# Self-driving picking cart for an online grocery warehouse

**Who needs it**
- Pickers now push trolleys between shelves and packing benches. The cart stands beside a picker while one carton is filled, then drives it to the bench by itself.
- The warehouse operator runs the fleet and repairs it in its own workshop.

**Job**
- Carry one open carton, 350 x 420 x 290 mm, up to 50 kg filled, with its rim 900 to 1,150 mm above the floor.
- Travel at 2 m/s, reached within 2.5 s fully laden.
- Show the picker the order, read barcodes and talk to the wireless network.
- Work 6 hours on a charge, at a mean draw of 100 W.

**Size and mass**
- At most 650 mm wide and 750 mm long over everything.
- Turn round inside a 1.2 m aisle.
- At most 60 kg empty.

**Safety**
- Driverless trucks standard ISO 3691-4.
- Laden stop from full speed within 2 m on a dry floor.
- A stop button in reach from either side and from the tail.
- One person can push a dead cart away without power.

**Place**
- Indoors, 5 to 35 °C, card dust.
- Sealed concrete, level, uneven by up to 2 mm under the cart.
- Existing docks: sprung head with two poles and a pilot contact, 110 mm above the floor, standing 60 mm out from the dock, 29 V and 20 A, for 25.6 V packs. Carts back in.

**Repair**
- Hand tools only. Battery changed in 10 minutes, a drive wheel in 20.
- Worn or dented pieces can be ordered singly for years.

**Volume and cost**
- 200 carts a year.
- Build cost at most €14,000 each; all tooling together at most €20,000.

---

The load sits high and the cart is light. At the brief's limits I have 60 kg of cart and 50 kg of carton, 110 kg in all. If the empty cart's centre of mass is 250 mm up and the carton's middle is near 895, the laden centre lies at (60 x 250 + 50 x 895) / 110 = 543 mm. Everything about the wheels follows from that, from the 1.2 m aisle and from a floor that is 2 mm out.

**Keeping the tyres on the floor**

Two driven wheels can turn the cart on the spot. With their axle near the nose and casters at the tail, say 130 mm from the front of a 660 mm cart, the tail corner swings at a radius of about 560 mm. That is a 1,120 mm circle in a 1,200 mm aisle. With the axle at mid-length, the furthest corner is at √(185² + 332²) = 380 mm, a 760 mm circle. So the axle goes in the middle, with a pair of casters at each end.

A stop at 1.5 m/s² shifts the load's line of action forward by 543 x 1.5 / 9.81 = 83 mm. The front casters touch the floor 196 mm ahead of the axle when trailing, so the cart does not tip over.

Six wheels fixed to one frame would leave a drive wheel hanging over any hollow. Sprung casters would let the tall load nod. I therefore fix the four casters to the frame, where they carry the payload, and hang each drive on a rocker with its own spring. The spring is 5 N/mm and fitted 20 mm short, so it gives 100 N. It acts 155 mm from the pivot and the wheel 100 mm, which makes 155 N at the tyre, and the drive's own weight brings that to about 175 N. The wheel can follow a floor 10 mm above or 7 mm below the casters.

The pivot is 100 mm behind the axle and 55 mm up, so braking presses the tyres down by 0.55 of its own force. Starting lifts them by the same share. A laden stop takes 110 x 1.5 = 165 N from tyres that bear 350 + 91 N, a grip of 0.37. With both wheels in a 2 mm hollow each loses 24 N, and the grip needed is 0.42.

A start at 1 m/s² takes 110 N plus some 15 N of rolling drag, or 125 x 0.075 / 2 = 4.7 N·m at each wheel. A 200 W servo of 0.64 N·m through a 10:1 reducer gives 0.64 x 10 x 0.9 = 5.76 N·m, and 3,000 rpm gives 2.36 m/s on a 150 mm wheel. The motors' own brakes hold 0.64 x 10 / 0.075 = 85 N a wheel, which slows the laden cart at 2 x 85 / 110 = 1.55 m/s² if the drivers die. From 2 m/s each brake then takes 110 J, which the motor's maker must confirm.

The reducers' output faces are 304 mm apart. Two in-line motors of 135 mm would leave 34 mm for both reducers. Right-angle reducers solve that, and both motors point to the tail. I turn them up by 3 degrees so that a motor's end clears the swivelling rear caster at full bump.

**Fifty kilograms at hip height**

The battery wants to be low and central, and it must come out quickly. A central column under the tray would stand on top of it. Two wide pillars, one at each side, leave the middle open, and their load goes straight down into the steel side frames. Each pillar is an aluminium extrusion, 50 x 184 mm, with screw ports in the section. One die serves both sides, and the tray's cables run inside.

The tray frame is 50 x 25 x 2 mm box section. If the middle bar took the whole carton at mid-span, it would see 490 x 365 / 4 = 44,700 N·mm over 3,600 mm³, or 12 MPa. Folded stops form a pocket with 8 mm of play round the carton, and a rubber mat puts its base at 750 mm.

**Shell and frame without moulds**

One injection mould for a shell this size would take the whole tooling budget. Thermoformed covers need cheaper tools, but also trimming and bonded-on fixings, and the tools must be kept for spares. Laser-cut and folded sheet needs no tool of its own, and the workshop can reorder a single panel. That choice gives the cart its flat facets. Covers are 1.5 mm aluminium. The pan, side frames and caster beams are 2 and 3 mm steel, because the wheel loads pass through them. No sheet is tapped: screws go into pressed-in nuts, which stand repeated opening. Acrylic covers the deck.

**Seeing round the cart**

One scanner in the nose would leave the cart blind as it backs into a dock. I put a 270 degree safety scanner behind a slot at each end. The slots are 25 mm clear inside, and the frame stays below or behind the fans. The nose field reaches 2.6 m ahead at full speed.

A safety controller watches both wheel speeds, cuts torque at each driver, and drops two contactors in series. Stop buttons sit on the console, on the other pillar and behind the carton. The last 0.4 m into the dock is driven at 0.05 m/s, guarded by a rubber edge that gives 28 mm. The dock's head reaches over it.

**Power and cables**

Six hours at 100 W is 600 Wh. A 30 Ah pack holds 768 Wh; 20 Ah would hold only 512. Signal units stand on the plate ahead of the battery and power units on the plate behind it. Nothing has a fan to draw in card dust. Cables cross the scanners' height only behind the scanners, and each drive's leads have a free span to flex.

**Building it and getting back in**

Each rocker is built on the bench with its motor and wheel, then set on the pan by its fork. Side frames, electronics plates, beams, casters, scanners and the tail's skirt follow, then the top plate, pillars and other covers. The tray's cables are pulled before the caps go on. The battery goes in last.

For a battery change, four lid screws and four strap screws come out, and the 7 kg pack lifts into the 293 mm gap under the tray and out over the nose. For a wheel, the cart goes on blocks, a side panel, its safety edge unplugged, and sill come off, and the wheel slides out through an arch in the side frame. Eight screws free the tail cover, which carries nothing, and open the way to fuses and drivers. A knob on the deck pulls both brakes off by cable.

**Against the brief**

- Carton and rim: met, 1,040 mm. 50 kg: the casters are rated for 70 kg each; the beams that carry them are to be tested.
- Speed: met, 2.36 m/s available. Start: 2 s at 1 m/s², needing a grip of 0.44; in a 2 mm hollow that becomes 0.54, while the brief's 0.8 m/s² needs 0.42. To be tested.
- Stop: 0.4 m of response and 1.33 m of braking make 1.73 m. Met if the floor gives a grip of 0.42; to be tested.
- Width: met, 630 mm over the side panels' safety edges. Length: met, 660 mm over the safety edge. Turning: met, 760 mm.
- Mass: 50 kg intended, about 56 kg when the pieces are added up; to be weighed.
- Six hours: the pack suffices at 100 W; the mean draw is to be tested.
- Order display, barcode reader and radio: fitted. Stop buttons: met, one on each side, 655 and 717 mm up, and one at the tail, 747 mm up. Dock contacts: height and reach met, at 110 mm and 35 mm behind the safety edge's face, within the head's 60 mm. The poles' spacing of 48 mm, and the 22.5 mm between the head's middle and the edge below it, must be checked against the buyer's docks.
- Pushing a dead cart and both repair times: to be tested. Hand tools: met for both changes, whose screws all take hex keys. Single spares: met for the sheet parts; bought units depend on their makers.
- Floor uneven by 2 mm: the drive wheels follow it, but one of the four fixed casters may unload; to be tested. Card dust and 5 to 35 °C: to be tested.
- ISO 3691-4: to be assessed.
- Cost and tooling: not costed; prices for 200 carts a year and for the pillar die are needed before release. Folded sheet, one pillar die, a rocker arm that fits either side and bought drives, wheels and casters all serve it.

Some weak spots stay open. On a damp floor with a grip of 0.3 the laden stop grows past 2 m, though it stays inside the scanner's field. The fans cross about 190 mm out from each side panel, so a leg already against the flank is unseen; I hold the tail to 0.2 m/s in a turn on the spot. That can still catch a picker's leg, so each side panel carries a safety edge like the tail's, 200 mm long, which makes the cart 550 + 2 x 40 = 630 mm wide. A turn on the spot presses a leg into it by at most 315 - √(315² - 100²) = 16 mm, of the 28 mm that it gives. Before release it must be tried against a dummy leg. The small casters will not climb a sill of more than about 2 to 3 mm from rest. I have yet to ask the warehouse whether its routes have damp floors or higher sills: the first would call for a lower top speed, the second for larger casters. The springs take much of the empty cart's weight off the casters, so a sideways push at the tray makes it lean. With the casters swung inward they touch 131 mm out, and on them alone about 56 x 9.81 x 131 / 750 = 96 N would tip it over. Four nylon skids under the pan's edges therefore reach 255 mm out, 5 mm clear of the floor, and catch it at a lean of 5 / 124 = 0.04, or 2.3 degrees. The drive wheel on that side then lifts with about 200 N, 70 mm inside the skids' edge, so the empty cart tips at (549 x 245 - 200 x 70) / 750 = 161 N. Laden it tips at (1,040 x 233 - 200 x 70) / 750 = 304 N, or in a turn of 228,000 / (106 x 554) = 3.9 m/s², which at 2 m/s is a radius of 1.03 m. The cart must slow down for tighter turns, and that limit isn't set yet. These sums leave out the drop onto the skids, so both pushes and the laden turn must be tested before any cart ships. The rear beam's inside corners are where fatigue would start, in laden reversing over a twisted floor, and I want them cycled on a rig.

design.py (build123d, millimetres) builds the pieces and their assembly, and ends with product, the parts list, where each made piece names the folder of its shop programs. Its other words: bodies: what moves as one, the first standing still; joins: how the copies of a body hold; joints: a tree, each at 0 in the pose drawn; holds_by: the pair that keeps a setting, or hand, or load; stops: copies that meet at the end of a range; couples: gears, screws, belts and cables; rolls: how it runs on the floor; springs: their two ends; cables: drawn only; order: each copy with the way it comes from, and how far; show: about six seconds of the product at work; along: threaded on before the wire is fixed; carries: the load of its use; yearly: how many are made in a year; spec: the ratings, loads, sizes and flows of such a product; drives: what moves each axis; tools: tool points with their payload; unit: two parts of one bought reducer or screw. Part 1 of 4:

FILE: design.py
"""Order-picking cart: a self-driving base, two pillars and a tray for one carton."""

from functools import cache
from math import cos, radians, sin, tan

from build123d import *

# The frame's sheets and the covers are drawn on the cart's datum: on the floor, midway between the drive wheels, nose toward -y.

# ---- Shell
HALF_WIDTH, BAY = 275, 105  # the dark side panels reach BAY fore and aft of the axle
NOSE = [(0, -328), (197, -305), (249, -247), (HALF_WIDTH, -BAY)]  # plan of the skirt, right half
BROW = [(0, -327), (197, -301), (254, -232), (HALF_WIDTH, -BAY)]  # plan of the nose cover, just above the slot
CROWN_FRONT, CROWN_SIDE = -286, -161  # y where the centre crease and the side crease meet the deck
TAIL = [(HALF_WIDTH, BAY), (230, 240), (185, 292)]  # plan of the tail, right half; like the nose it is a skirt, a scanner's slot and a cover
TAIL_OPENING = [(204, 110), (204, 140), (104, 190)]  # inner edge of the tail slot's linings: cables rise ahead of it, out of the scanner's fan
TAIL_POSTS, ROOF_RIM, ROOF_SCREW_Z = [(46, 200), (213, 122)], 24, 205  # the tail slot's roof stands on posts, and its rim takes the cover's screws
SKIN, SEAM, LIP, LIP_SCREW = 1.5, 0.5, 22, 13
SKIRT_LOW, SLOT_LOW, SLOT_HIGH = 42, 163, 192
LINING, LINING_BACK, SLOT_POST = 2, 1.5, 25
DECK_TOP, DECK, DECK_SLOPE, DECK_RIM = 400, 3, 15, 3  # the nose cover's white edge shows round the nose deck
TOP_PLATE, TOP_SINK = 4, 9.2
TOP_LIP = [(200, 0), (200, 105), (170, 138), (0, 160)]  # carries the nose deck: x, distance down the slope
PLATE_TOP = DECK_TOP - DECK
FRAME_TOP = PLATE_TOP - TOP_PLATE
PANEL_RETURN, PANEL_SCREW_Y = 16, 90
VENT, VENT_PITCH, VENT_X, SKIRT_VENT_Z, COVER_VENT_Z = (70, 4), 10, 115, 122, 320
EDGE, EDGE_RAIL, EDGE_Z, EDGE_SCREW_X = (370, 25, 40), 10, 75, 150  # the tail's safety edge: length, height, depth
SIDE_EDGE, SIDE_EDGE_SCREW_Y = 200, 70  # the side panels' safety edges have the same section and height
CHARGER_Z = 110  # charge contacts, on the tail's skirt

# ---- Pillars and tray
PILLAR_X, PILLAR_THICK, PILLAR_LONG, PILLAR_HIGH, PILLAR_WALL, PILLAR_CORNER = 242, 50, 184, 292, 2.5, 3
PORT_Y, PORT_BOSS, PORT_BORE, PORT_THREAD = 81, 17, 6.8, 27  # screw ports of the extrusion
SLEEVE, SLEEVE_DEEP, SLEEVE_PLAY, DRIVER_WAY = (11, 9, 10), 7, 0.4, 16  # hollow spring pins round the foot screws set a pillar on the top plate
CABLE_WAY, PILLAR_WAY_X, PILLAR_EYE_DROP, CAP_WAY_X = 25, 250, 22, 246  # a grommet's bore of 20 passes a USB plug
LID_BACK, FINGER_HOLE, FINGER_HOLE_AT = PILLAR_LONG / 2 + 1, 20, (-135, 0)  # between the pillars the deck is the battery's lid
PILLAR_TOP = PLATE_TOP + PILLAR_HIGH
CAP, CAP_INNER = 4, 180
TRAY_SHEET, MAT = 2, 3
TRAY_LOW = PILLAR_TOP + CAP
RAIL_WIDE, RAIL_HIGH, RAIL_WALL, RAIL_CORNER, RAIL_LONG, RAIL_X = 25, 50, 2, 0.5, 500, 195
RAIL_LOW = TRAY_LOW + TRAY_SHEET
BAR_Y, BAR_LONG, TRAY_BOLT_Y, FLOOR_SCREW_Y, RAIL_ACCESS = 230, 2 * RAIL_X - RAIL_WIDE, 70, 180, 12
TRAY_TOP = RAIL_LOW + RAIL_HIGH + TRAY_SHEET
TRAY_HALF, TRAY_FRONT, TRAY_BACK, TRAY_EDGE = 230, -312, 298, 35
TRAY_CORNER_X, TRAY_CORNER_ANGLE = 182, 35
TRAY_CORNER_Y = (TRAY_HALF - TRAY_CORNER_X) * tan(radians(TRAY_CORNER_ANGLE))
FASCIA_LOW, FASCIA_HIGH, FASCIA_SCREW_X, FASCIA_SCREW_Z, WING_SCREW = 666, 741, 128, 725, 28
WING = [(0, FASCIA_LOW), (76, 704), (76, 725), (52, FASCIA_HIGH), (0, FASCIA_HIGH)]  # distance from the crease, height
BACK_LOW, BACK_HIGH = 682, 762
BACK_WING = [(0, BACK_LOW), (56, 706), (56, 748), (40, BACK_HIGH), (0, BACK_HIGH)]
SLIT, SLIT_Z = (200, 6), (730, 680)
CARTON, CARTON_WALL = (350, 420, 290), 5
STOP_HIGH, STOP_FOOT, STOP_LONG, STOP_SCREW, STOP_BACK = 14, 23, 250, 115, 12
STOP_EAR, STOP_EAR_LONG, STOP_FLARE = (45, 105), 16, 25  # two ears on each stop lean out and lead the carton in
POCKET = (2 * (RAIL_X - STOP_BACK), 2 * (BAR_Y - STOP_BACK))  # 8 clear of the carton on each side
SIDE_STOP_AT, TAIL_STOP_AT = (35, 655), (0, 270)  # stop buttons on the far pillar (y, z) and behind the carton (x, y)
HANDLE_Y, HANDLE_LONG, HANDLE_LOW, HANDLE_HIGH, HANDLE_THICK, HANDLE_BAR, HANDLE_SCREW = -212, 120, 714, 783, 6, 9, 44
CONSOLE = [(-232, TRAY_LOW), (-267, TRAY_LOW), (-292, 772), (-232, 794)]  # section: x, z
CONSOLE_HALF, CONSOLE_TAB, CONSOLE_FOOT, CONSOLE_SCREW_X, CONSOLE_RETURN = PILLAR_LONG / 2, (702, 772), (25, 65), -248, 10  # its back and fixings
READER_WAY_AT, CONSOLE_NOTCH = (-55, 770), (36, 14)  # cable ways in the console's back
DISPLAY, DISPLAY_BODY, DISPLAY_SCREW = (48, 156), (40, 126), 71
READER_X, READER_Y, READER_Z, READER_D, READER_EAR, READER_SHEET = -247, -135, 792, 18, 15, 3
STUB_AT, BLADE_AT, TRAY_CAMERA_AT, TRAY_WAY_AT = (0, -298), (18, -282), (0, -150), (-100, -262)

# ---- Deck fittings
DECK_CAMERA_AT, DECK_CAMERA, PEDESTAL_FOOT, PEDESTAL_NECK, PEDESTAL_HIGH = (0, 235), 36, 52, 34, 24
PEDESTAL_WAY, PEDESTAL_LINING, PEDESTAL_SCREW_X = (11, 18), 1.5, 12.5  # passes the camera's USB plug; its spigot lines the top plate's hole
PANEL_Y = 145  # the controls stand behind the battery's lid
WHIP_AT, MAIN_SWITCH_AT, SERVICE_AT = (160, 120), (105, PANEL_Y), (-130, PANEL_Y)
BUTTONS_AT = [(x, PANEL_Y) for x in (-70, -15, 40)]  # reset, start, brake release
RELEASE_AT, RELEASE_PULL = (-200, 185), 12  # the brakes' hand release stands on the deck, behind the console's pillar
PANEL_HOLE, SMA_HOLE = 22.3, 6.5  # 22 mm control gear; SMA bulkhead socket

# ---- Frame
PAN, PAN_LOW, RIM_TOP = 3, 20, 58
SKID, SKID_AT, SKID_WEB, SKID_SINK = (25, 15), (244, 150), 3, 11  # diameter and height: 5 clear of the floor, they catch a cart that is pushed over sideways
PAN_TOP = PAN_LOW + PAN
SILL, SILL_LONG = 2, 204  # closes the gap in the rim through which a drive wheel comes off
ARCH_HALF, ARCH_TOP, ARCH_CORNER, ARCH_X = 78, 150, 60, 162
RIM_X = HALF_WIDTH - SKIN - SILL
RIM_NOSE = [(0, -316), (191, -294), (239, -241), (RIM_X, -BAY)]  # the black rim stands back from the skirt
FRAME, FRAME_X, FRAME_HALF, FRAME_LEDGE, FRAME_FLANGE, FRAME_FOOT, FRAME_TAB = 2, 228, 100, 190, 28, (90, 134), (138, 150)
TAB_DEEP, TAB_PLAY = 2.5, 0.3  # tabs in the pan's slots set the side frames and the pivot forks
CASTER_X, FRONT_CASTER_Y, REAR_CASTER_Y, FRONT_WELL, REAR_WELL = 155, -220, 210, 126, 128  # as far out as the casters can swivel inside the rim
CASTER_HIGH, CASTER_D, CASTER_TRAIL, CASTER_PLATE, CASTER_HOLES, CASTER_CORNER = 100, 75, 24, 62, 45, 5
BEAM, BEAM_WIDE, BEAM_HIGH = 3, 76, 24
BEAM_TOP = CASTER_HIGH + BEAM
BEAM_SCREW_Z, FRAME_REACH = BEAM_TOP - 15, FRONT_CASTER_Y - 28
BEAM_CORNER, REAR_BEAM_CORNERS = (14, 7), ((10, 3.5), (19, 10))  # round reliefs between the flanges, where the casters' load passes to the side frames: set-back, radius
REAR_BEAM_NOTCH = (108, 202)  # clears the motors: half width, y
REAR_BEAM_SCREW_Y, TAIL_LEDGE, TAIL_REACH = (190, 220), 140, 230
STAY_Y, STAY_HALF, STAY_FOOT = FRONT_CASTER_Y - BEAM_WIDE / 2, 66, 26  # the scanner's bracket ties the cross beam to the pan
WALL, WALL_RADIUS, WALL_LOW, WALL_FLANGE, WALL_SCREW_Y = 3, 4, 122, 31, 82  # the two electronics plates
WALL_WAY, FRONT_WAYS, REAR_WAYS = 40, [(-170, 350), (170, 350)], [(-170, 350), (170, 350), (0, 345)]  # cable ways: x, z
CRADLE, CRADLE_HALF, CRADLE_WING, CRADLE_LONG, STRAP_SCREW_X = 3, 117, 162, 176, 138
BATTERY, BATTERY_PAD, PAD_X, STRAP, STRAP_WIDE = (198, 166, 170), 3, 76, 2, 50
FOAM, FOAM_SQUEEZE, CUSHION, NEST_PLAY = 10, 3, 40, 1  # the strap squeezes its cushions by 30 %; the overlap is shared between strap and battery
HATCH, STRAP_HATCH = (BATTERY[0] + 8, BATTERY[1] + 16), (310, 64)  # battery and strap lift out through the top plate
BATTERY_LOW = WALL_LOW + CRADLE + BATTERY_PAD
SCANNER_Y, SCANNER_LOW, SCANNER_BODY, SCANNER_HEAD, SCANNER_HOLES, SCANNER_HOLES_Y = -275, 125, (80, 72, 34), 56, (56, 24), -14
SCANNER_NOTCH, STAY_SCREW_X = SCANNER_HEAD + 8, 54
TAIL_SCANNER_Y, TAIL_STAY_Y, TAIL_STAY_SCREW_Y = 238, 226, 212

# ---- Running gear
# All four casters are fast to the frame, and carry the payload. Each drive hangs on a rocker that a spring presses to the floor with 175 N,
# whatever the load and however the floor twists. The pivot lies behind the axle, so braking adds 0.55 of its own force to that.
TRACK, WHEEL_D, WHEEL_WIDE, TYRE = 370, 150, 40, 8
AXLE_Z = WHEEL_D / 2
PIVOT_Y, PIVOT_Z, BUMP, DROOP = 100, 55, 6, 4  # in degrees: the drive wheel follows a floor 10 above or 7 below the casters
ARM, ARM_HEAD, ARM_LOW, ARM_HIGH, ARM_EYE, ARM_NOSE, ARM_TAB = 6, 36, 41, 117, 18, (-74, 66), 20
SPRING_X, SPRING_Y, SEAT_WIDE, SEAT_RECESS, SEAT_HOLE = 135, -55, 32, (23, 2), 14  # the seat is level with the pivot, so it keeps its place round the rod
SPRING_WIRE, SPRING_D, SPRING_COILS, SPRING_FREE, SPRING_FITTED = 2.5, 22.5, 10, 80, 60  # 5 N/mm: 100 N as fitted, 180 at full bump, 45 at full droop
SPRING_LOW = PIVOT_Z - SEAT_RECESS[1]
CUP_FLANGE, CUP_SPIGOT, CUP_BORE, SPRING_ROD = (24, 3), (17, 5), 8.5, 110
BUFFER = (12, 30, 10)  # rubber blocks under and over the arm's head
WING_LOW = ARM_HIGH + round((PIVOT_Y + BUFFER[1] / 2) * tan(radians(BUMP))) + BUFFER[2]  # the battery cradle's wings carry the upper ones
PIVOT_D, PIVOT_PLAY, PIVOT_HEAD, PIVOT_THREAD = 12, 0.03, (18, 9), (10, 16)  # ISO 7379 shoulder screw
BUSH_D, BUSH_TIGHT, BUSH_LONG, BUSH_FLANGE = 14, 0.04, 12, (20, 1)  # ISO 3547 flanged bush
FORK, FORK_WIDE, FORK_FRONT, FORK_HEEL, FORK_BACK, FORK_BRIDGE, FORK_TOP = 3, 70, 84, 119, 128, 105, 168
FORK_TAB, FORK_EAR, FORK_SCREW_X, FORK_SCREW_Z = 9, 26, 50, (135, 153)
TUBE_D, END_PLAY = 22, 0.6
TUBE_LONG = FORK_WIDE - 2 * FORK - 2 * BUSH_FLANGE[1] - END_PLAY
PILOT, REDUCER_CIRCLE, REDUCER_SHAFT, SHAFT_SHOULDER, SHAFT_END, SHAFT_THREAD, RATIO = 40, 52, 14, 4, 30, 12.5, 10  # output face of a 60 mm planetary reducer
REDUCER_X = CASTER_X - ARM / 2
MOTOR_SIDE, MOTOR_PILOT, MOTOR_CIRCLE, MOTOR_LONG = 60, 50, 70, 135  # face of a 60 mm servo motor
INPUT_BACK, INPUT_OUT = 82, 58  # the reducer's input axis lies behind its output face, and its motor face beside the axle
MOTOR_RISE = 3  # degrees that the arm's holes turn each reducer about the axle: at full bump the motor's tail stays clear of the swivelling rear caster
HUB_D, HUB_RIM, HUB_WEB, HUB_BOSS, HUB_HOLES = WHEEL_D - 2 * TYRE, 5, 8, (30, 27), (6, 26, 82)
DRIVE_KEY, DRIVE_KEY_DEEP, DRIVE_KEYWAY = (5, 20), 3, 9.3  # DIN 6885 A 5 x 5
END_WASHER = (24, 3)
LEAD_IN, BROKEN, SLIP = 0.5, 0.3, 0.02

# ---- Motion board
BOARD, BOARD_CORNER, BOARD_HOLES, BOARD_POST = (100, 70, 1.6), 3, (90, 60), 10
BOARD_PLUGS = {"supply": (-25, -25), "drivers": (0, -25), "lights": (25, -25), "computer": (-25, 25), "imu": (0, 25), "start": (25, 25)}
BOARD_PLUG_HIGH = 9

# ---- Bought electrics: width, height, depth; spacing of the fixing holes; plugs (side, along it, out from the plate or up the face)
EAR, PLUG = 3, 8
COMPUTER = ((140, 90, 46), (156, 70), {"safety": ("right", 0, 23), "tail scanner": ("right", -18, 23), **{name: ("top", u, v) for name, (u, v) in zip(
    ("display", "tray camera", "deck camera", "service", "supply", "scanner", "radio", "board"), [(u, v) for v in (12, 32) for u in (-45, -15, 15, 45)])}})
RADIO = ((70, 44, 26), (86, 0), {"supply": ("face", -20, -10), "lan": ("face", 20, -10), "whip": ("face", -20, 10), "stub": ("face", 0, 10), "blade": ("face", 20, 10)})
IMU = ((22, 30, 14), (0, 46), {"board": ("face", 0, 0)})
DRIVER = ((76, 120, 34), (92, 100), {"supply": ("top", -25, 22), "link": ("top", 0, 22), "can": ("top", 25, 22), "stop": ("face", 20, 45),
                                     "release": ("face", 20, 20), "speed": ("face", 20, 0), "encoder": ("face", 20, -17), "motor": ("face", 20, -34)})
CONTACTOR = ((44, 44, 50), (0, 60), {"in": ("face", -10, 10), "out": ("face", 10, 10), "coil": ("face", -10, -10), "mirror": ("face", 10, -10)})
PRECHARGE = ((30, 44, 34), (0, 60), {"out": ("face", 0, 14), "in": ("face", 0, 0), "coil": ("face", 0, -14)})
FUSE = ((50, 26, 24), (0, 42), {"in": ("left", 0, 12), "out": ("right", 0, 12), "charge": ("face", 14, 0)})
BRANCH_FUSE = ((28, 26, 24), (0, 42), {"bus": ("face", 0, 7), "line": ("face", 0, -7)})
BLOCK = ((80, 36, 30), (96, 0), {"control": ("face", -30, 10), "plus": ("face", -10, 10), "minus": ("face", 10, 10), "contactor": ("face", 30, 10),
                                 "left": ("face", -30, -10), "motors": ("face", 0, -10), "right": ("face", 30, -10), "charge": ("top", -25, 15)})
DIODE = ((50, 26, 24), (0, 42), {"in": ("face", -12, 0), "out": ("face", 12, 0), "minus": ("right", 0, 15)})
SAFETY = ((68, 90, 66), None, {
    "supply": ("top", -10, 22), "console": ("top", 10, 22), "tail": ("top", -10, 37), "reset": ("top", 10, 37), "first": ("top", -10, 52), "second": ("top", 10, 52),
    **{name: ("face", u, v) for name, (u, v) in zip(("mirror", "precharge", "left stop", "edge", "release", "side", "computer", "left speed", "right speed", "scanner", "tail scanner", "right stop"),
                                                    [(u, v) for v in (30, 10, -10, -30) for u in (-22, 0, 22)])}})
CONVERTER_12 = ((34, 90, 56), None, {"in": ("top", 0, 22), "computer": ("top", 0, 37), "radio": ("face", 0, 25)})
CONVERTER_5 = ((18, 90, 56), None, {"in": ("top", 0, 22), "board": ("face", 0, 25)})
TERMINALS = ((24, 60, 44), None, {"in": ("top", 0, 27), "safety": ("face", 0, 20), "twelve": ("face", 0, 0), "five": ("face", 0, -20)})
DIN_RAIL, DIN_LONG, DIN_SCREW = (35, 7.5, 1), 190, 80  # top-hat rail, IEC 60715
BATTERY_PLUGS = {"plus": (-70, 55), "minus": (70, 55), "data": (-40, 70)}
BUTTON_DEEP, STOP_DEEP, SWITCH_DEEP, SMA_DEEP, RELEASE_DEEP = 37, 20, 40, 12, 45  # behind the panel
BUTTON_LUG = 3.5  # the brake release button's second lead lies beside the first, in the same plug
RELEASE_OUTLETS = {"left": (5, 3), "right": (-5, 3), "switch": (0, -5)}
MOTOR_GLANDS = {"motor": 62, "encoder": 82, "brake": 100}  # behind the motor's face; the last seats the Bowden cable of the hand release

CLEAR = {3: 3.4, 4: 4.5, 5: 5.5, 6: 6.6, 8: 9}
RIVET_NUT, RIVET_NUT_HEAD, RIVET_NUT_LONG = 6, 7, 10  # M4, thin countersunk head
CLINCH_HOLE = {3: 4.2, 4: 5.4, 5: 6.4, 6: 8.7}  # no sheet is tapped: each screw runs right through a hardened clinch nut, which bears more than the screw
X, Y, Z = Vector(1, 0, 0), Vector(0, 1, 0), Vector(0, 0, 1)
LOW, HIGH = (Align.CENTER, Align.CENTER, Align.MIN), (Align.CENTER, Align.CENTER, Align.MAX)
SIDES = (1, -1)
HALF_TURNS = [Rot(0, 0, 0), Rot(0, 0, 180)]
FLIP = Rot(180, 0, 0)


# ================================================================ Features

def facing(point, way):
    """A place whose z points along way."""
    return Plane(origin=point, z_dir=way).location


def twice(places):
    """The places, and the same half a turn round the cart."""
    return [turn * place for turn in HALF_TURNS for place in places]


def each_side(places):
    """The places on a rocker or its fork, for the +x side and then the other."""
    return [Pos(s * CASTER_X, 0) * place for s in SIDES for place in places]


def behind(places, grip):
    """Where the nuts sit that these screws reach through grip."""
    return [place * Pos(0, 0, -grip) * FLIP for place in places]


def grid(across, along):
    return [Pos(sx * across / 2, sy * along / 2) for sx in SIDES for sy in SIDES]


def circle_of(diameter, count=4, start=45):
    return [Rot(0, 0, start + 360 * k / count) * Pos(diameter / 2, 0) for k in range(count)]


def holes(diameter, places, depth=12):
    """Holes from each place, depth along its -z."""
    with Locations(*[place * Pos(0, 0, -depth / 2) for place in places]):
        Hole(diameter / 2, depth / 2)


def blind_holes(diameter, places, depth, point=118):
    """Drilled holes that end in the drill's point."""
    holes(diameter, places, depth)
    with Locations(*[place * Pos(0, 0, -depth) * FLIP for place in places]):
        Cone(diameter / 2, 0, diameter / 2 / tan(radians(point / 2)), align=LOW, mode=Mode.SUBTRACT)


def rivet_nut_holes(places):
    with Locations(*places):
        CounterSinkHole(RIVET_NUT / 2, RIVET_NUT_HEAD / 2, 5, 90)


def turned(*outline):
    """Revolves corners (radius, z) about z."""
    with BuildSketch(Plane.XZ) as section:
        Polygon(*outline, align=None)
    revolve(section.sketch, Axis.Z)


def both_halves(half, z):
    """A plan's right half, anticlockwise, joined to its mirror image."""
    mirrored = [(-x, y) for x, y in half[::-1] if x]
    return [Vector(x, y, z) for x, y in (mirrored + half if half[0][1] < 0 else half + mirrored)]


def normal_of(ring):
    return sum((a.cross(b) for a, b in zip(ring, ring[1:] + ring[:1])), Vector()).normalized()


def set_back(ring, by):
    """The polygon with each edge moved inward by its own distance."""
    up, count = normal_of(ring), len(ring)
    ways = [(ring[(k + 1) % count] - ring[k]).normalized() for k in range(count)]
    return [ring[k] + (ways[k] * by[k - 1] - ways[k - 1] * by[k]) / ways[k - 1].cross(ways[k]).dot(up) for k in range(count)]


def flange(a, b, way, depth, gap=0, corner=3):
    """A flange on the edge a b, gap short of each end, with round outer corners."""
    a, b = Vector(a), Vector(b)
    short = (b - a).normalized() * gap
    return [a + short, b - short, (*(b - short + way * depth), corner), (*(a + short + way * depth), corner)]


def walls(low, high):
    """The facets between two chains of corners."""
    return [[low[k], high[k], high[k + 1], low[k + 1]] for k in range(len(low) - 1)]


def lips(chain, up, depth=LIP, gap=1.5, end_gap=9, relief=0):
    """Inward flanges along a chain of corners, mitred where they meet; relief cuts the mitres back, out of the punch's way."""
    ways = [(b - a).normalized() for a, b in zip(chain, chain[1:])]
    mitres = [0, *(relief + depth * tan(radians(u.get_angle(v) / 2)) for u, v in zip(ways, ways[1:])), 0]
    gaps = [end_gap, *[gap] * (len(ways) - 1), end_gap]
    out = []
    for k, way in enumerate(ways):
        a, b, inward = chain[k] + way * gaps[k], chain[k + 1] - way * gaps[k + 1], up.cross(way) * depth
        out.append([a, b, b + inward - way * mitres[k + 1], a + inward + way * mitres[k]])
    return out


def on_lips(chain, up, shares, lift):
    """Screw places on the lips of a chain: shares lists, for each edge, how far along it they stand."""
    return [facing(a + (b - a) * share + up.cross((b - a).normalized()) * LIP_SCREW + up * lift, up)
            for a, b, some in zip(chain, chain[1:], shares) for share in some]


def folded(thickness, toward, *facets, radius=None):
    """Sheet metal through flat facets. The metal lies toward that side of the first facet; each later one hangs by its
    first edge on an earlier one, with a bend of the inside radius. A fourth number on a corner rounds it."""
    rings = [[Vector(*tuple(p)[:3]) for p in facet] for facet in facets]
    first = normal_of(rings[0])
    bare = [-first if first.dot(toward) > 0 else first]
    backs, bends = [[0] * len(ring) for ring in rings], []
    for child, ring in enumerate(rings[1:], 1):
        middle, hinge = (ring[0] + ring[1]) / 2, (ring[1] - ring[0]).normalized()
        parent, k, a, b = next((i, k, a, b) for i, r in enumerate(rings[:child]) for k, (a, b) in enumerate(zip(r, r[1:] + r[:1]))
                               if (middle - a).length + (middle - b).length < (b - a).length + 1e-6)
        out, on = (b - a).normalized().cross(normal_of(rings[parent])), normal_of(ring).cross(hinge)
        angle, about, outside = out.get_angle(on), out.cross(on).normalized(), on.dot(bare[parent]) < 0
        reach = (radius or thickness) + thickness * outside
        backs[parent][k] = backs[child][0] = reach * tan(radians(angle / 2))
        bare.append(bare[parent].rotate(Axis((0, 0, 0), about), angle))
        bends.append((parent, k, child, angle, about, bare[parent] * (-reach if outside else reach)))
    rings = [set_back(ring, by) for ring, by in zip(rings, backs)]
    solids = []
    for facet, ring, side in zip(facets, rings, bare):
        face = Face(Wire.make_polygon(ring))
        for given, corner in zip(facet, ring):
            if len(tuple(given)) > 3 and given[3]:
                face = face.fillet_2d(given[3], [face.vertices().sort_by_distance(corner)[0]])
        solids.append(Solid.extrude(face, side * -thickness))
    for parent, k, child, angle, about, to_centre in bends:
        a, b = rings[parent][k], rings[parent][(k + 1) % len(rings[parent])]
        way, metal = (b - a).normalized(), bare[parent] * -thickness
        start, end = sorted((p - a).dot(way) for p in rings[child][:2])
        p, q = a + way * max(start, 0), a + way * min(end, (b - a).length)
        solids.append(Solid.revolve(Face(Wire.make_polygon([p, q, q + metal, p + metal])), angle, Axis(p + to_centre, about)))
    return solids[0].fuse(*solids[1:], tol=1e-4).clean() if bends else solids[0]


def windows(plane, size, corner, *centres, depth=12):
    """Round-cornered openings, cut both ways from a plane."""
    with BuildSketch(plane) as opening:
        with Locations(*centres):
            RectangleRounded(*size, corner)
    extrude(opening.sketch, amount=depth, both=True, mode=Mode.SUBTRACT)


# ================================================================ Outlines and screw patterns

SLOPE = Plane(origin=(0, -BAY, PLATE_TOP), x_dir=X, z_dir=(0, -sin(radians(DECK_SLOPE)), cos(radians(DECK_SLOPE))))


def on_slope(x, y):
    return Vector(x, y, PLATE_TOP + (y + BAY) * tan(radians(DECK_SLOPE)))


def crown():
    """The nose cover's upper edge: where its leaning facets meet the sloping deck."""
    b0, b1, b2, b3 = (Vector(x, y, SLOT_HIGH) for x, y in BROW)
    centre, side = on_slope(0, CROWN_FRONT), on_slope((b2 + (b3 - b2) * ((CROWN_SIDE - b2.Y) / (b3.Y - b2.Y))).X, CROWN_SIDE)
    crease = (b1 - b0).cross(centre - b0).cross((b2 - b1).cross(side - b1))
    corner = b1 + crease * ((SLOPE.origin - b1).dot(SLOPE.z_dir) / crease.dot(SLOPE.z_dir))
    half = [centre, corner, side, on_slope(*BROW[3])]
    return [Vector(-p.X, p.Y, p.Z) for p in half[:0:-1]] + half


def tray_end(y, z):
    """The three edges at one end of the tray, anticlockwise."""
    back = y - TRAY_CORNER_Y if y > 0 else y + TRAY_CORNER_Y
    half = [(TRAY_CORNER_X, y), (TRAY_HALF, back)]
    return both_halves(half[::-1] if y > 0 else half, z)


def outside(a, b, distance, z, proud):
    """A screw place on the upright face over the edge a b of an anticlockwise plan, distance from a."""
    way = (b - a).normalized()
    return facing(Vector(a.X, a.Y, z) + way * distance + way.cross(Z) * proud, way.cross(Z))


def fascia_screws(y):
    a, b, c, d = tray_end(y, 0)
    spots = [(a, b, (b - a).length - WING_SCREW), (b, c, TRAY_CORNER_X - FASCIA_SCREW_X), (b, c, TRAY_CORNER_X + FASCIA_SCREW_X), (c, d, WING_SCREW)]
    return [outside(*spot, FASCIA_SCREW_Z, TRAY_SHEET) for spot in spots]


def console_face(k, share):
    """A place on one of the console's long faces; its y runs along the cart."""
    a, b = (Vector(x, 0, z) for x, z in CONSOLE[k:k + 2])
    return Plane(origin=a + (b - a) * share, x_dir=b - a, z_dir=(b - a).cross(Y)).location


CROWN, TAIL_PLAN = crown(), both_halves(TAIL, 0)
NOSE_SHARES = [(0.5,), (), (0.15, 0.65), (0.35, 0.85), (), (0.5,)]
SKIRT_SCREWS = on_lips(both_halves(NOSE, SLOT_LOW), Z, NOSE_SHARES, LINING)
BROW_SCREWS = [p * FLIP for p in on_lips(both_halves(BROW, SLOT_HIGH), Z, NOSE_SHARES, -LINING)]
SLOPE_SCREWS = on_lips(CROWN, SLOPE.z_dir, [(), (0.3,), (0.5,), (0.5,), (0.7,), ()], DECK)
INNER_POSTS = [Pos(s * 70, FRONT_CASTER_Y + 20, SLOT_LOW + LINING) for s in SIDES]
SLOT_POSTS = INNER_POSTS + [Pos(s * (FRAME_X - 15), -125, SLOT_LOW + LINING) for s in SIDES]
FLOOR_POSTS = [Pos(0, 0, BEAM_TOP - SLOT_LOW - LINING) * p for p in INNER_POSTS]
ROOF_SCREWS = [p * Pos(0, 0, SLOT_POST + LINING) for p in SLOT_POSTS]
SILL_SCREWS, PANEL_SCREWS = ([facing((HALF_WIDTH, s * PANEL_SCREW_Y, z), X) for s in SIDES] for z in (RIM_TOP - 8, FRAME_TOP - 17))
TAIL_SKIRT_SCREWS, TAIL_COVER_SCREWS = ([outside(a, b, (b - a).length * share, z, 0) for a, b, shares in zip(TAIL_PLAN, TAIL_PLAN[1:], [(0.3,), (), (0.25, 0.75), (), (0.7,)])
                                         for share in shares] for z in (RIM_TOP - 8, ROOF_SCREW_Z))
TAIL_SHARES = [(0.4,), (), (0.15, 0.85), (), (0.6,)]
DECK_REAR_SCREWS = on_lips(both_halves(TAIL, FRAME_TOP), Z, TAIL_SHARES, TOP_PLATE + DECK)
TAIL_FLOOR_SCREWS = on_lips(both_halves(TAIL, SLOT_LOW), Z, TAIL_SHARES, LINING)
TAIL_SLOT_POSTS = [Pos(s * x, y, SLOT_LOW + LINING) for x, y in TAIL_POSTS for s in SIDES]
TAIL_ROOF_SCREWS = [p * Pos(0, 0, SLOT_POST + LINING) for p in TAIL_SLOT_POSTS]
LID_SCREWS = [p * Pos(0, 0, DECK_TOP) for p in grid(390, 110)]
FOOT_SCREWS = [Pos(FRAME_X + 19, s * y, PAN_LOW) * FLIP for s in SIDES for y in (FRAME_FOOT[0] + 10, FRAME_FOOT[1] - 10)]
BEAM_SCREWS, REAR_BEAM_SCREWS = ([facing((s * (FRAME_X + FRAME), y, BEAM_SCREW_Z), X * s) for s in SIDES for y in pair]
                                 for pair in ((FRONT_CASTER_Y - 16, FRONT_CASTER_Y + 16), REAR_BEAM_SCREW_Y))
WALL_SCREWS = [facing((FRAME_X + FRAME, s * WALL_SCREW_Y, z), X) for s in SIDES for z in (190, 270, 350)]
TOP_SCREWS = [Pos(x, -WALL_SCREW_Y, PLATE_TOP) for s in SIDES for x in (s * 130, s * 195)]
CRADLE_SCREWS = [facing((x, -FRAME_HALF - WALL, WALL_LOW + 22), -Y) for x in (-85, 0, 85)]
STRAP_SCREWS = [Pos(STRAP_SCREW_X, s * 14, WING_LOW + CRADLE + STRAP) for s in SIDES]
CASTERS = [Pos(s * CASTER_X, y, 0) for y in (FRONT_CASTER_Y, REAR_CASTER_Y) for s in SIDES]
CASTER_SCREWS = [c * p * Pos(0, 0, CASTER_HIGH - 3) * FLIP for c in CASTERS for p in grid(CASTER_HOLES, CASTER_HOLES)]
STAY_SCREWS = [facing((s * STAY_SCREW_X, STAY_Y - WALL, BEAM_SCREW_Z), -Y) for s in SIDES]
STAY_FOOT_SCREWS = [Pos(s * 50, STAY_Y + 16, PAN_LOW) * FLIP for s in SIDES]
TAIL_STAY_SCREWS = [Pos(s * STAY_SCREW_X, TAIL_STAY_SCREW_Y, BEAM_TOP + FRAME) for s in SIDES]
SCANNER, TAIL_SCANNER = Pos(0, SCANNER_Y, SCANNER_LOW), Pos(0, TAIL_SCANNER_Y, SCANNER_LOW) * HALF_TURNS[1]
SCANNER_THREADS = [Pos(0, SCANNER_HOLES_Y) * p * FLIP for p in grid(*SCANNER_HOLES)]
SCANNER_SCREWS, TAIL_SCANNER_SCREWS = ([at * p * Pos(0, 0, sheet) for p in SCANNER_THREADS] for at, sheet in ((SCANNER, WALL), (TAIL_SCANNER, FRAME)))
PILLARS = [Pos(PILLAR_X, s * PORT_Y, PLATE_TOP) for s in SIDES]
PILLAR_FOOT_SCREWS, CAP_SCREWS = behind(PILLARS, TOP_PLATE + FRAME), [p * Pos(0, 0, PILLAR_HIGH + CAP) for p in PILLARS]
TRAY_BOLTS = [Pos(RAIL_X, s * TRAY_BOLT_Y, RAIL_LOW + RAIL_WALL) for s in SIDES]
STOP_NUTS = [Pos(0, s * STOP_SCREW, RAIL_HIGH) for s in SIDES]  # on a rail or bar of the tray
RAIL_NUTS, RAIL_BOLTS = ([Pos(0, s * y) * FLIP for s in SIDES] for y in (FLOOR_SCREW_Y, TRAY_BOLT_Y))
FLOOR_SCREWS = [Pos(RAIL_X, s * FLOOR_SCREW_Y, TRAY_LOW) * FLIP for s in SIDES]
SIDE_STOP_SCREWS = [Pos(RAIL_X, s * STOP_SCREW, TRAY_TOP + TRAY_SHEET) for s in SIDES]
END_STOP_SCREWS = [Pos(s * STOP_SCREW, -BAR_Y, TRAY_TOP + TRAY_SHEET) for s in SIDES]
FRONT_FASCIA_SCREWS, BACK_FASCIA_SCREWS = fascia_screws(TRAY_FRONT), fascia_screws(TRAY_BACK)
HANDLES = [Plane(origin=(s * TRAY_HALF, HANDLE_Y, HANDLE_LOW), x_dir=Y * s, z_dir=X * s).location for s in SIDES]
HANDLE_HOLES = [Pos(s * HANDLE_SCREW, FASCIA_SCREW_Z - HANDLE_LOW, HANDLE_THICK) for s in SIDES]
HANDLE_SCREWS = [h * p for h in HANDLES for p in HANDLE_HOLES]
READER = facing((READER_X, READER_Y, READER_Z), -Y)
READER_SCREWS = [facing((-TRAY_HALF - READER_SHEET, READER_Y + y, FASCIA_SCREW_Z), -X) for y in (16, 31)]
CONSOLE_SCREWS = [Pos(CONSOLE_SCREW_X, s * sum(CONSOLE_FOOT) / 2, TRAY_LOW + SKIN) for s in SIDES]
HOOD_SCREWS = [facing((CONSOLE_SCREW_X, s * CONSOLE_HALF, z), Y * s) for s in SIDES for z in (CONSOLE_TAB[0] + 14, CONSOLE_TAB[1] - 14)]
CONSOLE_STOP, DISPLAY_AT = console_face(1, 0.3), console_face(2, 0.5)
SIDE_STOP, TAIL_STOP = facing((PILLAR_X + PILLAR_THICK / 2, *SIDE_STOP_AT), X), Pos(*TAIL_STOP_AT, TRAY_TOP)
READER_GROMMET = facing((CONSOLE[0][0], *READER_WAY_AT), X)
DISPLAY_SCREWS = [DISPLAY_AT * Pos(0, s * DISPLAY_SCREW, 2) for s in SIDES]
TRAY_CAMERA = Pos(*TRAY_CAMERA_AT, TRAY_LOW)
TRAY_CAMERA_SCREWS = [TRAY_CAMERA * Pos(s * 11, 0, TRAY_SHEET) for s in SIDES]
PEDESTAL = Pos(*DECK_CAMERA_AT, PLATE_TOP)
PEDESTAL_HOLES = [Pos(s * PEDESTAL_SCREW_X, 0) for s in SIDES]
PEDESTAL_SCREWS = behind([PEDESTAL * p for p in PEDESTAL_HOLES], TOP_PLATE)
BUTTONS = [Pos(x, y, PLATE_TOP) for x, y in BUTTONS_AT]
WHIP, MAIN_SWITCH, SERVICE, RELEASE = (Pos(x, y, PLATE_TOP) for x, y in (WHIP_AT, MAIN_SWITCH_AT, SERVICE_AT, RELEASE_AT))
STUB, BLADE = (Pos(x, y, TRAY_TOP) for x, y in (STUB_AT, BLADE_AT))
TAIL_FACE = Plane(origin=(0, TAIL[2][1], 0), x_dir=-X, z_dir=Y)
CHARGER, EDGE_AT = (TAIL_FACE.location * Pos(0, z) for z in (CHARGER_Z, EDGE_Z))
EDGE_THREADS = [Pos(k * EDGE_SCREW_X, 0) * FLIP for k in (-1, 0, 1)]
EDGE_SCREWS, EDGE_LEAD = [EDGE_AT * p * Pos(0, 0, SKIN) for p in EDGE_THREADS], Pos(-EDGE_SCREW_X / 3, 0) * FLIP
SIDE_EDGE_AT = Plane(origin=(HALF_WIDTH, 0, EDGE_Z), x_dir=Y, z_dir=X).location
SIDE_EDGE_THREADS, SIDE_EDGE_LEAD = [Pos(s * SIDE_EDGE_SCREW_Y, 0) * FLIP for s in SIDES], Pos(0, 0) * FLIP
SIDE_EDGE_SCREWS = [SIDE_EDGE_AT * p * Pos(0, 0, SKIN) for p in SIDE_EDGE_THREADS]
CHARGER_SCREWS = [CHARGER * Pos(s * 54, 0, 3) for s in SIDES]
STRAP_EARTH = Pos(0, 190, PAN_LOW - 2) * FLIP
SKIDS = [p * Pos(0, 0, PAN_LOW) * FLIP for p in grid(2 * SKID_AT[0], 2 * SKID_AT[1])]
SKID_SCREWS = [p * Pos(0, 0, SKID_WEB) for p in SKIDS]

# Both arms and forks are the same, and lie about x = 0 until they are set on their side.
CENTRED = Plane.YZ.location  # its z runs across the cart, and its y is up
PIVOT = CENTRED * Pos(PIVOT_Y, PIVOT_Z)
BUSHES = each_side([PIVOT * end * Pos(0, 0, TUBE_LONG / 2) for end in (Rot(0, 0, 0), FLIP)])
PIVOT_SCREWS = [facing((s * (CASTER_X + FORK_WIDE / 2), PIVOT_Y, PIVOT_Z), X * s) for s in SIDES]
FORK_SCREWS = [facing((s * FORK_SCREW_X, FRAME_HALF + WALL + FORK, z), Y) for s in SIDES for z in FORK_SCREW_Z]
FORK_FOOT_SCREWS = [Pos(s * FORK_SCREW_X, FORK_HEEL - 11, PAN_LOW) * FLIP for s in SIDES]
BUFFERS = each_side([Pos(0, 0, z) for z in (PAN_TOP, WING_LOW - BUFFER[2])])
SEATS = [Pos(s * SPRING_X, SPRING_Y, PIVOT_Z) * turn for s, turn in zip(SIDES, HALF_TURNS)]  # inboard of each arm
SPRINGS, CUPS, CUP_NUTS, ROD_NUTS = ([Pos(s * SPRING_X, SPRING_Y, z) for s in SIDES]
                                     for z in (SPRING_LOW, SPRING_LOW + SPRING_FITTED, SPRING_LOW + SPRING_FITTED + CUP_FLANGE[1], PAN_TOP))
SPRING_RODS = behind(ROD_NUTS, PAN)

# The drive on the +x side; the other is the same, turned round, but with its reducer swung about the axle, so that both motors point
# to the tail, under their drivers. Its z runs outward along the axle, and its y is up.
AXLE = CENTRED * Pos(0, AXLE_Z)
REDUCER, TREAD = (AXLE * Pos(0, 0, x) for x in (REDUCER_X, TRACK / 2))
MOTOR_FACE = Plane(origin=(INPUT_OUT, 0, -INPUT_BACK), x_dir=Z, z_dir=-X).location
REDUCER_CASES = [turn * REDUCER * turn * Rot(0, 0, s * MOTOR_RISE) for s, turn in zip(SIDES, HALF_TURNS)]
ARM_HOLES = [Rot(0, 0, MOTOR_RISE) * p for p in circle_of(REDUCER_CIRCLE)]
MOTORS = [case * MOTOR_FACE * turn for case, turn in zip(REDUCER_CASES, HALF_TURNS)]  # cable glands up
MOTOR_SCREWS = [p * Pos(0, 0, -8) * FLIP for p in circle_of(MOTOR_CIRCLE)]
REDUCER_SCREWS = [p * Pos(0, 0, ARM) for p in circle_of(REDUCER_CIRCLE)]
HUB = REDUCER * Pos(0, 0, SHAFT_SHOULDER)
WASHER = HUB * Pos(0, 0, HUB_BOSS[1])
END_SCREW = WASHER * Pos(0, 0, END_WASHER[1])
DRIVE_KEY_AT = Plane(origin=(REDUCER_SHAFT / 2 - DRIVE_KEY_DEEP, 0, 17), x_dir=Z, z_dir=X).location


def on_front(x, z):
    return Plane(origin=(x, -FRAME_HALF - WALL, z), x_dir=X, z_dir=-Y).location


def on_rear(x, z):
    return HALF_TURNS[1] * on_front(-x, z)


def ear_holes(unit):
    across, along = unit[1]
    return [Pos(x, y, EAR) for x in sorted({-across / 2, across / 2}) for y in sorted({-along / 2, along / 2})]


def plug_place(unit, name):
    """The mouth of a unit's plug; z points the way its cable leaves."""
    (wide, high, deep), (side, u, v) = unit[0], unit[2][name]
    root, way = {"top": ((u, high / 2, v), Y), "bottom": ((u, -high / 2, v), -Y), "left": ((-wide / 2, u, v), -X), "right": ((wide / 2, u, v), X), "face": ((u, v, deep), Z)}[side]
    return Plane(origin=Vector(root) + way * PLUG, x_dir=Y if way.X else X, z_dir=way).location


COMPUTER_AT, RADIO_AT, IMU_AT, DIN_AT = on_front(-115, 245), on_front(-85, 355), on_front(-15, 350), on_front(110, 245)
SAFETY_AT, TERMINALS_AT, CONVERTER_12_AT, CONVERTER_5_AT = (on_front(x, 245) for x in (165, 115, 75, 35))
BOARD_AT = on_front(70, 345) * Pos(0, 0, BOARD_POST - WALL)
DRIVERS_AT, CONTACTORS_AT = [on_rear(s * 150, 235) for s in SIDES], [on_rear(s * 40, 205) for s in (-1, 1)]
FUSE_AT, DIODE_AT, BLOCK_AT, PRECHARGE_AT = on_rear(-75, 335), on_rear(75, 325), on_rear(0, 275), on_rear(0, 205)
CONTROL_FUSE_AT, CHARGE_FUSE_AT = (on_rear(s * 79, 268) for s in SIDES)
FRONT_UNIT_SCREWS = [at * p for at, unit in ((COMPUTER_AT, COMPUTER), (RADIO_AT, RADIO), (IMU_AT, IMU)) for p in ear_holes(unit)]
DIN_SCREWS = [DIN_AT * Pos(s * DIN_SCREW, 0, DIN_RAIL[2]) for s in SIDES]
REAR_UNIT_SCREWS = [at * p for at, unit in (*((p, DRIVER) for p in DRIVERS_AT), *((p, CONTACTOR) for p in CONTACTORS_AT), (FUSE_AT, FUSE), (DIODE_AT, DIODE), (BLOCK_AT, BLOCK),
                                            (PRECHARGE_AT, PRECHARGE), (CONTROL_FUSE_AT, BRANCH_FUSE), (CHARGE_FUSE_AT, BRANCH_FUSE)) for p in ear_holes(unit)]
BOARD_SCREWS = [BOARD_AT * p * Pos(0, 0, BOARD[2]) for p in grid(*BOARD_HOLES)]
BOARD_POSTS = [BOARD_AT * p * Pos(0, 0, -BOARD_POST) for p in grid(*BOARD_HOLES)]
WALL_GROMMETS = [on_front(x, z) for x, z in FRONT_WAYS] + [on_rear(x, z) for x, z in REAR_WAYS]
BATTERY_AT = Pos(0, 0, BATTERY_LOW)
BATTERY_PADS, CUSHIONS = ([Pos(s * PAD_X, 0, z) for s in SIDES] for z in (BATTERY_LOW - BATTERY_PAD, BATTERY_LOW + BATTERY[2] - FOAM_SQUEEZE / 2))
PILLAR_AT = Pos(PILLAR_X, 0, PLATE_TOP)
PILLAR_EYE = facing((PILLAR_X - PILLAR_THICK / 2, 0, PILLAR_TOP - PILLAR_EYE_DROP), -X)
PILLAR_FOOT_WAY, CAP_WAY = Pos(PILLAR_WAY_X, 0, FRAME_TOP), Pos(-CAP_WAY_X, 0, TRAY_LOW)
STOPS = [Pos(0, STOP_BACK - BAR_Y, TRAY_TOP), Pos(RAIL_X - STOP_BACK, 0, TRAY_TOP) * Rot(0, 0, 90)]
LIGHTS = [Plane(origin=(0, TRAY_FRONT, z), x_dir=X, z_dir=-Y).location for z in SLIT_Z]
LOOM_Y = TRAY_CAMERA_AT[1] - 25
LOOM_CLIPS = [Pos(x, LOOM_Y, TRAY_LOW) for x in (-55, 50, 105)]
KEEL_CLIPS = [Pos(0, s * 82, WALL_LOW) * Rot(0, 0, 90) for s in SIDES]  # carry the tail scanner's cables forward, between the motors
RAIL_ENDS = twice([Plane(origin=(RAIL_X, s * RAIL_LONG / 2, RAIL_LOW + RAIL_HIGH / 2), x_dir=X, z_dir=Y * s).location for s in SIDES])
STOP_BUTTONS = {"console stop": CONSOLE_STOP, "tail stop": TAIL_STOP, "side stop": SIDE_STOP}


# ================================================================ Covers

def make_skirt():
    top = both_halves(NOSE, SLOT_LOW)
    with BuildPart() as skirt:
        add(folded(SKIN, X, *walls(both_halves(NOSE, SKIRT_LOW), top), *lips(top, Z)))
        holes(CLINCH_HOLE[4], SKIRT_SCREWS)
    return skirt.part


def make_nose_cover():
    brow = both_halves(BROW, SLOT_HIGH)
    with BuildPart() as cover:
        add(folded(SKIN, X, *walls(brow, CROWN), *lips(brow, Z, relief=16), *lips(CROWN, SLOPE.z_dir)))
        holes(CLINCH_HOLE[4], BROW_SCREWS, 5)
        holes(CLINCH_HOLE[3], SLOPE_SCREWS, 6)
    return cover.part


def lining(plan, z):
    """A black plate above or below the scanner's slot, notched so that it slides in past the scanner's head."""
    ring = both_halves(plan, 0)
    with BuildSketch(Plane.XY.offset(z)) as outline:
        Polygon(*set_back(ring, [LINING_BACK] * (len(ring) - 1) + [SEAM]), align=None)
        with Locations((0, SCANNER_Y / 2)):
            SlotCenterToCenter(-SCANNER_Y, SCANNER_NOTCH, rotation=90, mode=Mode.SUBTRACT)
    return outline.sketch


def make_slot_floor():
    with BuildPart() as plate:
        extrude(lining(NOSE, SLOT_LOW), amount=LINING, dir=Z)
        holes(CLEAR[4], SKIRT_SCREWS + SLOT_POSTS)
    return plate.part


def make_slot_roof():
    with BuildPart() as plate:
        extrude(lining(BROW, SLOT_HIGH - LINING), amount=LINING, dir=Z)
        holes(CLEAR[4], BROW_SCREWS + ROOF_SCREWS)
    return plate.part


def make_nose_deck():
    with BuildPart() as deck:
        with BuildSketch(SLOPE):
            Polygon(*set_back([SLOPE.to_local_coords(p) for p in CROWN], [DECK_RIM] * (len(CROWN) - 1) + [SEAM]), align=None)
        extrude(amount=DECK, dir=SLOPE.z_dir)
        holes(4.5, SLOPE_SCREWS)  # wide, so that the acrylic can grow
    return deck.part


def make_battery_lid():
    with BuildPart() as lid:
        with BuildSketch(Plane.XY.offset(PLATE_TOP)):
            with Locations((0, (LID_BACK - BAY) / 2)):
                RectangleRounded(2 * PILLAR_X - PILLAR_THICK - 2, LID_BACK + BAY, 1)
        extrude(amount=DECK)
        holes(5.5, LID_SCREWS)  # wide, so that the acrylic can grow
        holes(FINGER_HOLE, [Pos(*FINGER_HOLE_AT, DECK_TOP)])
    return lid.part


def make_deck():
    with BuildPart() as deck:
        with BuildSketch(Plane.XY.offset(PLATE_TOP)):
            Polygon((-HALF_WIDTH, LID_BACK + 1), (HALF_WIDTH, LID_BACK + 1), *TAIL_PLAN, align=None)
        extrude(amount=DECK)
        holes(5.5, DECK_REAR_SCREWS)  # wide, so that the acrylic can grow
        for diameter, places in ((30, BUTTONS), (34, [RELEASE]), (38, [SERVICE]), (48, [MAIN_SWITCH]), (14, [WHIP]), (PEDESTAL_FOOT + 2, [PEDESTAL])):
            holes(diameter, [p * FLIP for p in places])
    return deck.part


def make_side_panel():
    half, x, low = BAY - SEAM, HALF_WIDTH, RIM_TOP + 4
    with BuildPart() as panel:
        add(folded(SKIN, -X, [(x, -half, SKIRT_LOW), (x, half, SKIRT_LOW), (x, half, FRAME_TOP), (x, -half, FRAME_TOP)],
                   *[flange((x, s * half, low), (x, s * half, FRAME_TOP), -X, PANEL_RETURN) for s in SIDES]))
        holes(CLEAR[4], PANEL_SCREWS + SILL_SCREWS + SIDE_EDGE_SCREWS)
        holes(10.5, [SIDE_EDGE_AT * SIDE_EDGE_LEAD * FLIP])
    return panel.part

def make_sill():
    with BuildPart() as sill:
        with BuildSketch(Plane.YZ.offset(RIM_X)):
            with Locations((0, (PAN_LOW + RIM_TOP) / 2)):
                RectangleRounded(SILL_LONG, RIM_TOP - PAN_LOW, 3)
        extrude(amount=SILL)
        holes(CLEAR[4], SILL_SCREWS)
    return sill.part


def tail_wall(low, high, vent_z):
    """The tail's five facets, with lips along the top and two stacks of vents."""
    top = both_halves(TAIL, high)
    add(folded(SKIN, -X, *walls(both_halves(TAIL, low), top), *lips(top, Z, end_gap=12)))
    with BuildSketch(TAIL_FACE) as vents:
        with Locations(*[(s * VENT_X, vent_z) for s in SIDES]):
            with GridLocations(0, VENT_PITCH, 1, 6):
                SlotOverall(*VENT)
    extrude(vents.sketch, amount=-SKIN, mode=Mode.SUBTRACT)


def make_tail_skirt():
    """Stays on the cart, with the charge contacts and the safety edge."""
    with BuildPart() as skirt:
        tail_wall(SKIRT_LOW, SLOT_LOW, SKIRT_VENT_Z)
        holes(CLEAR[4], TAIL_SKIRT_SCREWS + EDGE_SCREWS)
        holes(CLINCH_HOLE[4], TAIL_FLOOR_SCREWS + CHARGER_SCREWS)
        holes(10.5, [EDGE_AT * EDGE_LEAD * FLIP])
        windows(Plane(CHARGER), (72, 26), 3, (0, 0))
    return skirt.part


def make_tail_cover():
    """The door to fuses, contactors and drivers. It carries nothing, and no cable ends on it."""
    with BuildPart() as cover:
        tail_wall(SLOT_HIGH, FRAME_TOP, COVER_VENT_Z)
        holes(CLEAR[4], TAIL_COVER_SCREWS)
        holes(CLINCH_HOLE[4], DECK_REAR_SCREWS)
    return cover.part


def tail_lining(z):
    """The outer edge of a plate above or below the tail's slot, and its inner edge."""
    outer = set_back(both_halves(TAIL, z), [LINING_BACK] * (len(TAIL_PLAN) - 1) + [TAIL_OPENING[0][1] - BAY])
    return outer, both_halves(TAIL_OPENING, z)[::-1]


def tail_scanner_notch(z):
    with BuildSketch(Plane.XY.offset(z)) as notch:
        with Locations((0, TAIL_SCANNER_Y / 2)):
            SlotCenterToCenter(TAIL_SCANNER_Y, SCANNER_NOTCH, rotation=90)
    extrude(notch.sketch, amount=LINING, mode=Mode.SUBTRACT)


def make_tail_slot_floor():
    outer, inner = tail_lining(0)
    with BuildPart() as plate:
        with BuildSketch(Plane.XY.offset(SLOT_LOW)):
            Polygon(*outer, *inner, align=None)
        extrude(amount=LINING, dir=Z)
        tail_scanner_notch(SLOT_LOW)
        holes(CLEAR[4], TAIL_FLOOR_SCREWS + TAIL_SLOT_POSTS[2:])
        holes(CLINCH_HOLE[4], TAIL_SLOT_POSTS[:2])
    return plate.part


def make_tail_slot_roof():
    outer, inner = tail_lining(SLOT_HIGH - LINING)
    with BuildPart() as plate:
        add(folded(LINING, Z, outer + inner, *[flange(a, b, Z, ROOF_RIM, 3.5) for a, b in zip(outer, outer[1:])]))
        tail_scanner_notch(SLOT_HIGH - LINING)
        holes(CLEAR[4], TAIL_ROOF_SCREWS)
        holes(CLINCH_HOLE[4], TAIL_COVER_SCREWS)
    return plate.part


# ================================================================ Pillars and tray

def pillar_section():
    with BuildSketch() as section:
        RectangleRounded(PILLAR_THICK, PILLAR_LONG, PILLAR_CORNER)
        RectangleRounded(PILLAR_THICK - 2 * PILLAR_WALL, PILLAR_LONG - 2 * PILLAR_WALL, 1.5, mode=Mode.SUBTRACT)
        for s in SIDES:
            with Locations((0, s * PORT_Y)):
                Circle(PORT_BOSS / 2)
                with Locations((0, s * (PORT_BOSS / 4 + 0.5))):
                    Rectangle(PORT_BOSS, PORT_BOSS / 2 + 1)
                Circle(PORT_BORE / 2, mode=Mode.SUBTRACT)
        fillet([v for v in section.vertices() if abs(abs(v.X) - PORT_BOSS / 2) < 0.01 and abs(v.Y) > PORT_Y + 1], 1.5)
    return section.sketch


def pillar_body():
    feet, heads = ([end * Pos(0, s * PORT_Y) for s in SIDES] for end in (FLIP, Pos(0, 0, PILLAR_HIGH)))
    extrude(pillar_section(), amount=PILLAR_HIGH)
    holes(8, feet + heads, PORT_THREAD)
    blind_holes(SLEEVE[0], feet, SLEEVE_DEEP)


def make_pillar():
    """Takes the tray's cables in at its inner face, and carries a stop button on its outer one."""
    with BuildPart() as pillar:
        pillar_body()
        holes(CABLE_WAY, [PILLAR_AT.inverse() * PILLAR_EYE], 5)
        holes(PANEL_HOLE, [PILLAR_AT.inverse() * SIDE_STOP], 5)
    return pillar.part


def make_console_pillar():
    with BuildPart() as pillar:
        pillar_body()
    return pillar.part


def cap_plate():
    outer = PILLAR_X + PILLAR_THICK / 2
    with BuildSketch(Plane.XY.offset(PILLAR_TOP)) as outline:
        with Locations(((CAP_INNER + outer) / 2, 0)):
            RectangleRounded(outer - CAP_INNER, PILLAR_LONG, PILLAR_CORNER)
    extrude(outline.sketch, amount=CAP)
    holes(CLEAR[8], CAP_SCREWS)
    holes(CLINCH_HOLE[6], TRAY_BOLTS)


def make_cap_plate():
    with BuildPart() as cap:
        cap_plate()
    return cap.part


def make_console_cap():
    """The other pillar's cap plate, which is turned round and carries the console."""
    with BuildPart() as cap:
        cap_plate()
        holes(CLINCH_HOLE[4], [HALF_TURNS[1] * p for p in CONSOLE_SCREWS])
        holes(CABLE_WAY, [HALF_TURNS[1] * CAP_WAY])
    return cap.part


def make_tray_floor():
    ring = tray_end(TRAY_FRONT, 0) + tray_end(TRAY_BACK, 0)
    with BuildPart() as floor:
        with BuildSketch(Plane.XY.offset(TRAY_LOW)):
            Polygon(*set_back(ring, [1.5] * len(ring)), align=None)
        extrude(amount=TRAY_SHEET)
        holes(CLEAR[6], twice(TRAY_BOLTS))
        holes(CLEAR[4], twice(FLOOR_SCREWS))
        holes(CLEAR[3], TRAY_CAMERA_SCREWS)
        holes(CABLE_WAY, [Pos(*TRAY_WAY_AT, RAIL_LOW)])
    return floor.part


def box_section(length):
    """Box section along y, standing on z = 0."""
    with BuildSketch(Plane.XZ) as section:
        with Locations((0, RAIL_HIGH / 2)):
            RectangleRounded(RAIL_WIDE, RAIL_HIGH, RAIL_CORNER)
            Rectangle(RAIL_WIDE - 2 * RAIL_WALL, RAIL_HIGH - 2 * RAIL_WALL, mode=Mode.SUBTRACT)
    extrude(section.sketch, amount=length / 2, both=True)


def make_tray_rail():
    with BuildPart() as rail:
        box_section(RAIL_LONG)
        holes(RAIL_ACCESS, behind(RAIL_BOLTS, RAIL_HIGH), 5)  # the bolts go in through these
        holes(CLEAR[6], RAIL_BOLTS, 5)
        rivet_nut_holes(STOP_NUTS + RAIL_NUTS)
    return rail.part


def make_tray_bar():
    with BuildPart() as bar:
        box_section(BAR_LONG)
        rivet_nut_holes(STOP_NUTS)
    return bar.part


def make_tray_pan():
    ring = tray_end(TRAY_FRONT, TRAY_TOP) + tray_end(TRAY_BACK, TRAY_TOP)
    with BuildPart() as pan:
        add(folded(TRAY_SHEET, -Z, ring, *[flange(a, b, -Z, TRAY_EDGE, 3) for a, b in zip(ring, ring[1:] + ring[:1])]))
        holes(CLEAR[4], twice(SIDE_STOP_SCREWS + END_STOP_SCREWS))
        holes(CLINCH_HOLE[4], FRONT_FASCIA_SCREWS + BACK_FASCIA_SCREWS + HANDLE_SCREWS + READER_SCREWS)
        holes(SMA_HOLE, [STUB, BLADE])
        holes(PANEL_HOLE, [TAIL_STOP])
        windows(Plane.XZ.offset(-TRAY_FRONT), (SLIT[0] + 14, SLIT[1] + 7), 2, (0, SLIT_Z[0]), depth=3)
    return pan.part


def fascia(y, wing):
    """A white band across one end of the tray, with a raked wing on each cut corner."""
    a, b, c, d = tray_end(y, 0)
    low, high = wing[0][1], wing[-1][1]
    wings = [[crease + Z * high] + [(*(crease + (tip - crease).normalized() * u + Z * z), 6 * bool(u)) for u, z in wing[:-1]] for crease, tip in ((b, a), (c, d))]
    return folded(TRAY_SHEET, Y * y, [b + Z * low, c + Z * low, c + Z * high, b + Z * high], *wings)


def make_fascia():
    with BuildPart() as band:
        add(fascia(TRAY_FRONT, WING))
        holes(CLEAR[4], FRONT_FASCIA_SCREWS)
        windows(Plane.XZ.offset(-TRAY_FRONT), SLIT, 1, *[(0, z) for z in SLIT_Z])
    return band.part


def make_back_fascia():
    with BuildPart() as band:
        add(fascia(TRAY_BACK, BACK_WING))
        holes(CLEAR[4], BACK_FASCIA_SCREWS)
    return band.part
